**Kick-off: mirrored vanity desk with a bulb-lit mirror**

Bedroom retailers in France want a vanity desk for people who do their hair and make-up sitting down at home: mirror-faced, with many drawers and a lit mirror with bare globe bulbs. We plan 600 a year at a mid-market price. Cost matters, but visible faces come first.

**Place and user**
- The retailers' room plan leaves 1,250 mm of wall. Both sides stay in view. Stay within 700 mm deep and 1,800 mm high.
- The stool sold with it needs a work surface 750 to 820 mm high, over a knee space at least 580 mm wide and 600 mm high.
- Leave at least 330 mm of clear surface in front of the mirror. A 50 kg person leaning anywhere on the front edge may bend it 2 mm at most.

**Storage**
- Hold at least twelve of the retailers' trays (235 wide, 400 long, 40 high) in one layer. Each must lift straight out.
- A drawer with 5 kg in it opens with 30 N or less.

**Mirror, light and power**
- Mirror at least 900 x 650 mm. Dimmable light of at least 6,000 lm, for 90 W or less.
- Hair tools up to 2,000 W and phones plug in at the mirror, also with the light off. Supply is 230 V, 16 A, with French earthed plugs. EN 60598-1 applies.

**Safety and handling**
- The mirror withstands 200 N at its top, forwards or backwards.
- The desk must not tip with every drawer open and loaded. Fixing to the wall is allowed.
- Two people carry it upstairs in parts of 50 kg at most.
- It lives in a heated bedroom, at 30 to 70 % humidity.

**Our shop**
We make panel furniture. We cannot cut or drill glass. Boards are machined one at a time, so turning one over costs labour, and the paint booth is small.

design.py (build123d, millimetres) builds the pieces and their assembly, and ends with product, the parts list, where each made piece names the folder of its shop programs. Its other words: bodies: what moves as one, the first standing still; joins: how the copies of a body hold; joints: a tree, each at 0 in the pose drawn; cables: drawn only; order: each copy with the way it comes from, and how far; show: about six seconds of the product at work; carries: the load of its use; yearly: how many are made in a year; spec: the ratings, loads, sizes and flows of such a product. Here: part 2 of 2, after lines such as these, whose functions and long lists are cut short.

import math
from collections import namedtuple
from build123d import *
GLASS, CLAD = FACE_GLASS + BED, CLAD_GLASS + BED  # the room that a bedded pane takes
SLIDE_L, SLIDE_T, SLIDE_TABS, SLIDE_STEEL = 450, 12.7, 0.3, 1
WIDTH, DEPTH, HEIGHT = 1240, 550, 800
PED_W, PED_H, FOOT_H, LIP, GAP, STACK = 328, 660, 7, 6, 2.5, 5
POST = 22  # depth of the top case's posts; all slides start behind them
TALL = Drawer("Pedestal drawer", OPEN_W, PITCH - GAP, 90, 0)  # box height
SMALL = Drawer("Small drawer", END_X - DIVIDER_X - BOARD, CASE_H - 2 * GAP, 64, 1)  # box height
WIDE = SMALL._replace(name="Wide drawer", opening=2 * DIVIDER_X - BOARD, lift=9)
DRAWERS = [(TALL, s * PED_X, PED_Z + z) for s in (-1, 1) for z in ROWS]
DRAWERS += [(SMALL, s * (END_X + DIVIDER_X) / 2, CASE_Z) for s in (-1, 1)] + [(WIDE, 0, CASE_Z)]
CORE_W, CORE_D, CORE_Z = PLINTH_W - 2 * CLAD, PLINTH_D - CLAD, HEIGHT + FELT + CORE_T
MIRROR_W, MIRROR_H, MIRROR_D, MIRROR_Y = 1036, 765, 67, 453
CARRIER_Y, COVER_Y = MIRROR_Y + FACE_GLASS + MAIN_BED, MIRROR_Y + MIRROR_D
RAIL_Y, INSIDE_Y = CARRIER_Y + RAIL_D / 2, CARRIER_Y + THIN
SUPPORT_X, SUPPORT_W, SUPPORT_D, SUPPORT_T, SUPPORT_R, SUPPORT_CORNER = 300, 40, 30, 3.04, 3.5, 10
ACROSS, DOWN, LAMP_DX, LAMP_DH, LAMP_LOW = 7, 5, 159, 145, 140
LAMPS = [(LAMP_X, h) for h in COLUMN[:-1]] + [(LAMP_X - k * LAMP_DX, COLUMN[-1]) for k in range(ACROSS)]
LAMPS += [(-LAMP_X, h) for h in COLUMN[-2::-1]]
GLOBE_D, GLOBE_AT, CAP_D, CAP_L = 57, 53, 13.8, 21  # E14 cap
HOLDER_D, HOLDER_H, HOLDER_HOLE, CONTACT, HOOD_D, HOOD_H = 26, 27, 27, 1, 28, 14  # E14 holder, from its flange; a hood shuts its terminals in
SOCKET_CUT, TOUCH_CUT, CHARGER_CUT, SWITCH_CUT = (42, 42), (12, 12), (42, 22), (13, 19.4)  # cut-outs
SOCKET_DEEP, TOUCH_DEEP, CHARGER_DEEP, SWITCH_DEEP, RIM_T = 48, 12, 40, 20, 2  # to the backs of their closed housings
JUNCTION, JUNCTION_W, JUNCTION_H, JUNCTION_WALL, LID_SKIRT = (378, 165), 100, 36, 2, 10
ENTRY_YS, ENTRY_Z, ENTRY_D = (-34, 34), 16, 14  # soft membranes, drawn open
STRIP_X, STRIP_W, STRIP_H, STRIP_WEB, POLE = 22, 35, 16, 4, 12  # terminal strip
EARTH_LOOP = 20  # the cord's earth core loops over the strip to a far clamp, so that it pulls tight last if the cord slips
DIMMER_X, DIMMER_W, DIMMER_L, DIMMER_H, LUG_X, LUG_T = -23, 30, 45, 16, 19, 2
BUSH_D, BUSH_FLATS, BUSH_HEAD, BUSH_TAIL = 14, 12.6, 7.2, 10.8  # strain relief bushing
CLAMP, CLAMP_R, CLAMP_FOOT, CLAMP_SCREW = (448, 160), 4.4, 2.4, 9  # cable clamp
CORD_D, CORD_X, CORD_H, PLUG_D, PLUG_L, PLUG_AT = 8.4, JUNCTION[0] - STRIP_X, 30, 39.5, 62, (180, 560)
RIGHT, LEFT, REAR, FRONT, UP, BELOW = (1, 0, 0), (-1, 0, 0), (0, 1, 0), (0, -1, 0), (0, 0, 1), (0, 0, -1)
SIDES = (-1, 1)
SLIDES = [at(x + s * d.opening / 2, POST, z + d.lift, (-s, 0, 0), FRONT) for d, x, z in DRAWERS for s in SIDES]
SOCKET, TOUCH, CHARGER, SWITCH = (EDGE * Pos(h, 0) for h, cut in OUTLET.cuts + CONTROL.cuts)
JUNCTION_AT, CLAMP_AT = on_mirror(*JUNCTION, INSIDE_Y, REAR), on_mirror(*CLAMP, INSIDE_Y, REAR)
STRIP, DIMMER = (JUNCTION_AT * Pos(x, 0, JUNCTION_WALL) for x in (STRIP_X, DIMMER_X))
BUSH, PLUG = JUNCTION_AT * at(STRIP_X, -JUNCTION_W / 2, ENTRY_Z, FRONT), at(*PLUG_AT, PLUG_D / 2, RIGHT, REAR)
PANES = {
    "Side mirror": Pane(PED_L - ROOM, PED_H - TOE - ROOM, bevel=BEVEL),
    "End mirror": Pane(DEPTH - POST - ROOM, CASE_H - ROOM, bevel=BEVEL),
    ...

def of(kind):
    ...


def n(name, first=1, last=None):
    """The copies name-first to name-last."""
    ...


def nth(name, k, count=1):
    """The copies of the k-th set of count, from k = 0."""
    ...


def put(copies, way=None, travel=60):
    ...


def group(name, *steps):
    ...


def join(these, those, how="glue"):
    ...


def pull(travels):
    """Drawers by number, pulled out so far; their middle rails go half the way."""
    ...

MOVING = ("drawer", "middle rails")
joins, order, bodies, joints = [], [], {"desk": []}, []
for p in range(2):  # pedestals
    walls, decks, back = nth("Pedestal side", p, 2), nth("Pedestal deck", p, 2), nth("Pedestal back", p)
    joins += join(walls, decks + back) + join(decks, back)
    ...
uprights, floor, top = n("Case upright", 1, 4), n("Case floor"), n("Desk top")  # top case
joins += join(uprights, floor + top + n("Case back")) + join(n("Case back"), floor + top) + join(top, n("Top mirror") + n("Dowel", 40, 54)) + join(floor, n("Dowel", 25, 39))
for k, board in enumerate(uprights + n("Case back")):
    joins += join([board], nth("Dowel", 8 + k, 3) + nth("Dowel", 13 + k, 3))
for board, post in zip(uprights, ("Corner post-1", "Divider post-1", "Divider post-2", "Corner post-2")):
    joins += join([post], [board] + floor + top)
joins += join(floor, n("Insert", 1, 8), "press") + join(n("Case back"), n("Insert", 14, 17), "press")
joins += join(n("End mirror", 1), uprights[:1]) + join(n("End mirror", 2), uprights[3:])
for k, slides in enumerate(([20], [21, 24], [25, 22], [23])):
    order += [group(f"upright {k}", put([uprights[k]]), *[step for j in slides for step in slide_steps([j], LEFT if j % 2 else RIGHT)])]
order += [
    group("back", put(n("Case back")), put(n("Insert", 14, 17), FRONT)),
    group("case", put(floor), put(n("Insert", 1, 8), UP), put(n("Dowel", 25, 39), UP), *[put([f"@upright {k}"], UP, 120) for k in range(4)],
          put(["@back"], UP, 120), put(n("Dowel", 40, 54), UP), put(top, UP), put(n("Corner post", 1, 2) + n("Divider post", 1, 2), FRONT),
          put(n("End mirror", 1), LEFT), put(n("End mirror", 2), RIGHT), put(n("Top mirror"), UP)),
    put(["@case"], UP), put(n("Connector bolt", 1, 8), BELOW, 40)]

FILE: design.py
for i, (d, x, z) in enumerate(DRAWERS):  # drawers
    k = of(d).index((x, z))
    front, back, bottom, face = (nth(f"{d.name} {part}", k) for part in ("front", "back", "bottom", "mirror"))
    walls = nth("Tall drawer side", i, 2) if d is TALL else nth("Low drawer side", i - 2 * STACK, 2)
    joins += join(walls, front + back + bottom) + join(bottom, front + back) + join(front, face) + join(nth("Knob foot", i), nth("Knob glass", i))
    steps = [put(front), put(walls, REAR), put(bottom, REAR, 500), put(back, REAR), put(face, FRONT), put(nth("Large washer", i), REAR),
             put(nth("Knob screw", i), REAR), put(nth("Knob washer", i), FRONT), put(nth("Knob foot", i) + nth("Knob glass", i), FRONT)]
    for j, way in ((2 * i, LEFT), (2 * i + 1, RIGHT)):
        steps += [put(nth("Slide drawer rail", j), way), put(nth("Slide screw", len(SLIDES) + j, 3), way)]
    name, middle = (f"{part} {i + 1}" for part in MOVING)
    order += [group(name, *steps), put(["@" + name], FRONT, 520)]
    bodies |= {middle: nth("Slide middle rail", i, 2), name: [c for step in steps for c in step["put"]]}
    joints += [{"name": moves, "type": "slide", "on": on, "moves": moves, "at": [x, POST, z + d.lift], "axis": FRONT, "range": [0, SLIDE_L / 2]}
               for on, moves in (("desk", middle), (middle, name))]

rails, stiles, count = n("Bottom rail") + n("Top rail"), n("Left stile") + n("Right stile"), len(LAMPS)  # lit mirror
plinth_tops = n("Plinth top mirror") + n("Plinth rear mirror") + n("Plinth corner mirror", 1, 2)
right_edges = n("Upper right edge mirror") + n("Lower right edge mirror")
joins += join(rails, stiles) + join(n("Carrier"), rails + stiles + n("Main mirror") + n("Support block", 1, 2)) + join(n("Bottom rail"), n("Support block", 1, 2))
joins += join(n("Top rail"), n("Top edge mirror")) + join(n("Left stile"), n("Left edge mirror")) + join(n("Right stile"), right_edges)
joins += join(n("Plinth core"), plinth_tops + n("Plinth front mirror") + n("Plinth end mirror", 1, 2) + n("Felt pad", 1, 6))
joins += join(n("Carrier"), n("Dowel", 55, 58)) + join(n("Support block", 1), n("Dowel", 55, 56)) + join(n("Support block", 2), n("Dowel", 57, 58))
joins += join(n("Main mirror"), n("Collar", 1, count)) + join(n("Bottom rail"), n("Insert", 9, 13), "press") + join(n("Outlet plate"), n("Socket outlet"), "snap")
joins += join(n("Control plate"), n("Touch pad") + n("USB charger") + n("Light switch"), "snap") + join(n("Junction box"), n("Junction lid") + n("Cord bushing"), "snap")
order += [
    group("junction", put(n("Junction box")), put(n("Cord bushing"), BELOW)),
    group("mirror", put(n("Carrier")), put(n("Dowel", 55, 58), REAR), put(n("Support block", 1, 2), REAR),
          *[put(nth("Lamp holder", k) + nth("Lamp holder contacts", k), REAR) for k in range(count)], put(n("Small screw", 8, 7 + 2 * count), REAR),
          put(n("Bottom rail"), BELOW), put(n("Insert", 9, 13), UP, 30), put(n("Top rail"), UP), put(stiles[:1], LEFT), put(stiles[1:], RIGHT),
          put(n("Plinth core"), BELOW), put(n("Connector bolt", 9, 13), BELOW), put(n("Felt pad", 1, 6), BELOW),
          put(n("Main mirror"), FRONT, 100), put(n("Collar", 1, count), FRONT), put(n("Left edge mirror"), LEFT), put(right_edges, RIGHT), put(n("Top edge mirror"), UP),
          put(n("Plinth end mirror", 1), LEFT), put(n("Plinth end mirror", 2), RIGHT), put(n("Plinth front mirror"), FRONT),
          put(plinth_tops[:1], FRONT, 100), put(plinth_tops[1:2], REAR), put(plinth_tops[2:3], LEFT), put(plinth_tops[3:], RIGHT),
          put(n("Outlet plate") + n("Control plate"), RIGHT), put(n("Small screw", 1, 4), RIGHT),
          put(n("Socket outlet") + n("Touch pad") + n("USB charger"), RIGHT), put(n("Light switch") + n("Rocker"), RIGHT),
          put(["@junction"], REAR), put(n("Terminal strip") + n("Dimmer") + n("Cable clamp"), REAR), put(n("Strip screw", 1, 2) + n("Small screw", 5, 7), REAR),
          put(n("Junction lid"), REAR),  # the wiring goes in before the lid
          {"put": n("Back cover"), "path": [(0, 0, CLAD + 1), (0, 80, 0)]}, put(n("Wood screw", 1, 12), REAR)),
    put(["@mirror"], UP), put(n("Rear support", 1, 2), REAR), put(n("Long screw", 1, 4) + n("Support bolt", 1, 4), REAR),
    put(n("Wall strap", 1, 2), REAR), put(n("Large washer", 14, 15), REAR), put(n("Wood screw", 13, 14), REAR),
    *[put(nth("Bulb cap", k) + nth("Bulb globe", k), FRONT) for k in range(count)], put(n("Mains plug"), REAR)]
bodies |= {"rocker": n("Rocker")}
joints += [{"name": "switch", "type": "hinge", "on": "desk", "moves": "rocker", "at": (SWITCH * Pos(0, 0, 1)).position, "axis": BELOW, "range": [0, 20]}]


def end(place, x, y, z, way):
    """A terminal, and the way in which a wire leaves it."""
    return (place * Pos(x, y, z)).position, (place * Pos(way)).position - place.position


def wire(a, b, colour, d=3.2, via=()):
    return {"d": d, "finish": colour + " plastic", "through": [["desk", *p] for p in (a, *via, (b[0], -b[1]))]}


def port(pole, side, k):
    """One of the four clamps of a pole of the terminal strip: live, neutral or earth; below or above; first or second."""
    return end(STRIP, (-POLE, POLE, 0)[pole] + SIDES[k] * POLE / 4, side * STRIP_W / 2, STRIP_H / 2, (0, side, 0))


def entry(which, k):
    """The k-th of the five cores that leave the junction box by one entry."""
    u, v, _ = Vector(3.4, 0).rotate(Axis.Z, 72 * k)
    return end(JUNCTION_AT, -JUNCTION_W / 2, ENTRY_YS[which] + u, ENTRY_Z + v, LEFT)


def hood(lamp, toward, side):
    """Where a core leaves a lamp holder's cord grip, on its way toward a place."""
    way = (Vector(toward[0], 0, toward[1]) - Vector(lamp[0], 0, lamp[1])).normalized()
    return Vector(lamp[0], INSIDE_Y + HOOD_H / 2 + 2 * side, CORE_Z + lamp[1]) + way * HOOD_D / 2, way


# Wiring: plug, cord, terminals and socket are all rated 16 A, in 1.5 mm2. The lamps, in parallel on 0.75 mm2, lie behind the switch and the fused dimmer.
# Every core is double-insulated, and every joint is in the junction box or a closed V0 housing, so only the socket is earthed
CORES = ("brown", "blue", "green")  # earth is green and yellow
live_in, neutral_in, live_out, neutral_out, sense = (end(DIMMER, x, -DIMMER_L / 2, DIMMER_H / 2, FRONT) for x in (6, 12, -6, 0, -12))

switch = [end(SWITCH, 0, y, -SWITCH_DEEP, BELOW) for y in (-4, 4)]
cord = [((CORD_X, COVER_Y, CORE_Z + CORD_H), REAR)] + [((CORD_X, DEPTH + SUPPORT_D / 2, z), BELOW) for z in (HEIGHT, 120)]
cables = [wire(end(BUSH, 0, 0, -BUSH_TAIL, UP), end(PLUG, 0, 0, PLUG_L, UP), "white", CORD_D, [end(BUSH, 0, 0, BUSH_HEAD + 30, UP)] + cord)]
earth_loop = [end(STRIP, -POLE / 4, 0, STRIP_H / 2 + EARTH_LOOP, REAR), end(STRIP, -POLE / 4, STRIP_W / 2 + EARTH_LOOP, (STRIP_H + EARTH_LOOP) / 2, BELOW)]

for pole, c in enumerate(CORES):
    clamp, loop = (port(pole, 1, 0), earth_loop) if c == "green" else (port(pole, -1, 1), ())
    cables += [wire(end(BUSH, (-2, 2, 0)[pole], 0, -BUSH_TAIL, BELOW), clamp, c, 3, loop),
               wire(port(pole, 1, 1), end(SOCKET, (-4, 4, 0)[pole], -8, -SOCKET_DEEP, BELOW), c, 3.8, [entry(1, pole)])]
down = [end(JUNCTION_AT, -JUNCTION_W / 2 - 20, -JUNCTION_W / 2 - 20, ENTRY_Z + 4 * s, FRONT) for s in SIDES]
cables += [wire(port(0, -1, 0), switch[0], CORES[0], via=[entry(0, 2), down[1]]), wire(live_in, switch[1], CORES[0], via=[entry(0, 3), down[0]]),
           wire(port(1, -1, 0), neutral_in, CORES[1]),
           wire(sense, end(TOUCH, 0, -4, -TOUCH_DEEP, BELOW), "grey", 2.4, [entry(0, 1), end(TOUCH, 0, -10, -2 * TOUCH_DEEP, UP)])]
for pole, (s, c, out) in enumerate(zip(SIDES, CORES, (live_out, neutral_out))):
    cables += [wire(port(pole, 1, 0), end(CHARGER, 2 * s, 0, -CHARGER_DEEP, BELOW), c, via=[entry(1, 3 + pole), end(CLAMP_AT, 1.6 * s, 0, CLAMP_R, FRONT)]),
               wire(out, hood(LAMPS[0], (0, LAMP_LOW), s), c, via=[entry(0, 4 + pole)])]
    past_socket = [end(SOCKET, h, 6 - 2 * s, -SOCKET_DEEP - 6, RIGHT) for h in (-SOCKET_CUT[0] / 2, SOCKET_CUT[0] / 2)]
    cables += [wire(hood(a, b, s), hood(b, a, s), c, via=past_socket if a == LAMPS[0] else ()) for a, b in zip(LAMPS, LAMPS[1:])]


def made(name, material="MDF", finish="silver paint"):
    return {name: {"folder": name.lower().replace(" ", "_"), "material": material, "finish": finish}}


def bought(name, material, finish, grams, *threads):
    """A thread is (male, diameter, pitch, from z, to z); one of negative pitch cuts its own way."""
    return {"bought": name, "material": material, "finish": finish, "grams": grams,
            "threads": [{"male": m, "d": d, "pitch": p, "from": [0, 0, a], "to": [0, 0, b]} for m, d, p, a, b in threads]}


def wood_screw(head, d, length):
    return bought(f"{head} wood screw {d} x {length}", "zinc steel", "zinc steel", round(d * d * length / 160, 1), (True, d, -0.45 * d, 0, -length))


SLIDE, KNOB = "three-rail ball slide 35 x 450, opens 450, end stops, 10 N hold-in catch, release lever, 25 kg a pair", "flat cut-glass knob 25 mm on a chrome foot, M4, 19 high"
HOLDER = "flanged lamp holder E14, two screws at 40, loop-through terminals under a hood with cord grips, V0, 250 V, 2 A"
BULB = "lamp bulb G57 E14, dimmable LED 4.9 W, 470 lm, 230 V"
ROCKER = "snap-in rocker switch 21 x 15, 1-pole, 250 V 10 A, potted V0 body with leads"
pieces = made("Support block", "pine", "pine") | made("Rear support", "mild steel S235", "light grey paint") | made("Collar", "ABS", "chrome")
pieces |= made("Outlet plate", "ABS V0", "light grey plastic") | made("Control plate", "ABS V0", "light grey plastic")
# Only the frame that shows is painted. "plastic" is the melamine of ready-faced board: on both faces in the drawers, else on the outer one.
# The bands on its edges are left out
for finish, names in {
        "silver paint": ("Side lipping", "Deck lipping", "Desk top", "Corner post", "Divider post"),
        "light grey plastic": ("Pedestal side", "Pedestal back", "Case floor", "Case back", "Back cover"),
        "white plastic": ["Tall drawer side", "Low drawer side"] + [f"{d.name} {part}" for d in (TALL, SMALL, WIDE) for part in ("front", "back", "bottom")],
        "MDF": ("Pedestal deck", "Case upright", "Plinth core", "Bottom rail", "Top rail", "Left stile", "Right stile", "Carrier")}.items():
    for name in names:
        pieces |= made(name, finish=finish)
for name, p in PANES.items():
    work = [f"bevelled {p.bevel} wide all round"] * bool(p.bevel) + [f"corners R{p.corner}"] * bool(p.corner) + [f"drilled to drawing, {len(p.holes)} x dia {p.hole_d}"] * bool(p.holes)
    pieces[name] = bought(", ".join([f"safety-backed mirror glass {p.glass} mm, cut to {p.length:g} x {p.width:g}, edges polished"] + work), "glass", "mirror", round(p.length * p.width * p.glass / 400))

product = {
    "name": "Mirrored vanity desk with lit mirror",
    "yearly": 600,
    "pieces": pieces | {
        "Dowel": bought("beech dowel 8 x 30", "beech", "beech", 1),
        "Glide": bought("push-in furniture glide 20 x 7, ribbed stem 6, 50 kg", "pa6", "dark grey plastic", 2),
        "Felt pad": bought("self-adhesive felt pad 40 x 2", "felt", "black felt", 1),
        "Insert": bought("flanged drive-in nut M6 x 15, ribbed barrel", "mild steel", "zinc steel", 5, (False, 6, 1, -13.7, 1.3)),
        "Connector bolt": bought("furniture connector bolt M6 x 35, 4 mm hex socket, zinc steel", "zinc steel", "zinc steel", 8, (True, 6, 1, -5, -35)),
        "Support bolt": bought("furniture connector bolt M6 x 20, 4 mm hex socket, zinc steel", "zinc steel", "zinc steel", 5.5, (True, 6, 1, -2, -20)),
        "Wall strap": bought("anti-tip strap 20 x 200 with two eyelets, 1 kN", "polyester webbing", "white fabric", 5),
        "Slide case rail": bought(SLIDE, "zinc steel", "zinc steel", 166),
        "Slide middle rail": bought(SLIDE, "zinc steel", "zinc steel", 158),
        "Slide drawer rail": bought(SLIDE, "zinc steel", "zinc steel", 126),
        "Slide screw": wood_screw("low-head", 4, 12),  # a 13 mm one would end 0.3 mm from the drawer's inside
        "Wood screw": wood_screw("pan-head", 4, 16),
        "Long screw": wood_screw("pan-head", 4, 30),
        "Small screw": wood_screw("pan-head", 2.5, 12),
        "Strip screw": wood_screw("pan-head", 2.5, 16),
        "Large washer": bought("large or penny washer ISO7093 M4, 12 x 1, zinc steel", "zinc steel", "zinc steel", 0.8),
        "Knob washer": bought("nylon washer 4.3 x 16 x 1", "pa6", "white plastic", 0.2),
        "Knob foot": bought(KNOB, "zinc alloy", "chrome", 10, (False, 4, 0.7, 0, 12)),
        "Knob glass": bought(KNOB, "glass", "clear", 5),
        "Knob screw": bought("pan-head machine screw M4 x 30 with locking patch", "zinc steel", "zinc steel", 3.2, (True, 4, 0.7, 0, -30)),
        "Lamp holder": bought(HOLDER, "pbt, glass-filled", "white plastic", 15),
        "Lamp holder contacts": bought(HOLDER, "brass", "brass", 4, (False, CAP_D, 2.82, 19, 5)),
        "Bulb cap": bought(BULB, "brass, nickel-plated", "nickel", 3, (True, CAP_D, 2.82, 6, 19)),
        "Bulb globe": bought(BULB, "pc", "opal white", 24),
        "Socket outlet": bought("snap-in socket outlet CEE 7/5, 250 V 16 A, shuttered, in a closed V0 back box with leads of 1.5 mm2", "pc", "light grey plastic", 55),
        "USB charger": bought("snap-in USB charger module 45 x 25, 230 V to 5 V, 12 W, two ports, fused, potted V0 body with leads", "pc", "light grey plastic", 45),
        "Dimmer": bought("trailing-edge LED touch dimmer module, 230 V, 5 to 150 W, stepless, with memory and a T1A fuse", "pc", "white plastic", 30),
        "Touch pad": bought("snap-in insulated capacitive touch pad for the dimmer, with its one lead", "pc", "dark grey plastic", 3),
        "Light switch": bought(ROCKER, "pa66", "grey plastic", 2.8),
        "Rocker": bought(ROCKER, "pa66", "grey plastic", 0.9),
        "Junction box": bought("junction box 100 x 100 x 36, V0, two membrane entries, holes to order", "pc-abs V0", "grey plastic", 55),
        "Junction lid": bought("snap-on lid for the junction box, V0", "pc-abs V0", "grey plastic", 33),
        "Terminal strip": bought("chassis terminal strip, 3 poles, four spring clamps a pole, 2.5 mm2, 450 V 24 A, V0", "pa66", "white plastic", 20),
        "Cable clamp": bought("nylon P-clip for a 6.4 mm bundle", "pa66", "white plastic", 1),
        "Cord bushing": bought("strain relief bushing, hole 14 x 12.6, round cord 8, holds 150 N", "pa6", "black plastic", 2),
        "Mains plug": bought("earthed mains plug CEE 7/7, 16 A, moulded on 2 m of cord 3 x 1.5 mm2", "pvc", "white plastic", 264),
    },
    "bodies": bodies,
    "joins": joins,
    "joints": joints,
    "cables": cables,
    "order": order,
    "carries": [{"on": top, "newtons": 500}, {"on": n("Wide drawer bottom"), "newtons": 50}, {"on": n("Pedestal drawer bottom", 5), "newtons": 50}],
    "show": [
        {"move": {"switch": 20}, "seconds": 0.4},
        {"light": True, "seconds": 1},
        {"move": pull({13: SLIDE_L, 7: SLIDE_L}), "seconds": 1.6},
        {"move": pull({13: 0, 7: 0, 4: 300, 12: 300}), "seconds": 1.6},
        {"move": pull({4: 0, 12: 0}), "seconds": 1.4}],
    "spec": {"size": [WIDTH, 600, CORE_Z + MIRROR_H],  # from the knobs to the rear supports
             "volts": 230, "watts": 86,  # lamps and charger, without the socket
             # The desk stands strapped to a wall. The supports bear on that, so a push from the front cannot tip it.
             "loads": [{"on": "Top rail-1", "newtons": 200, "way": REAR}, {"on": "Socket outlet-1", "newtons": 50, "way": RIGHT}]},
}
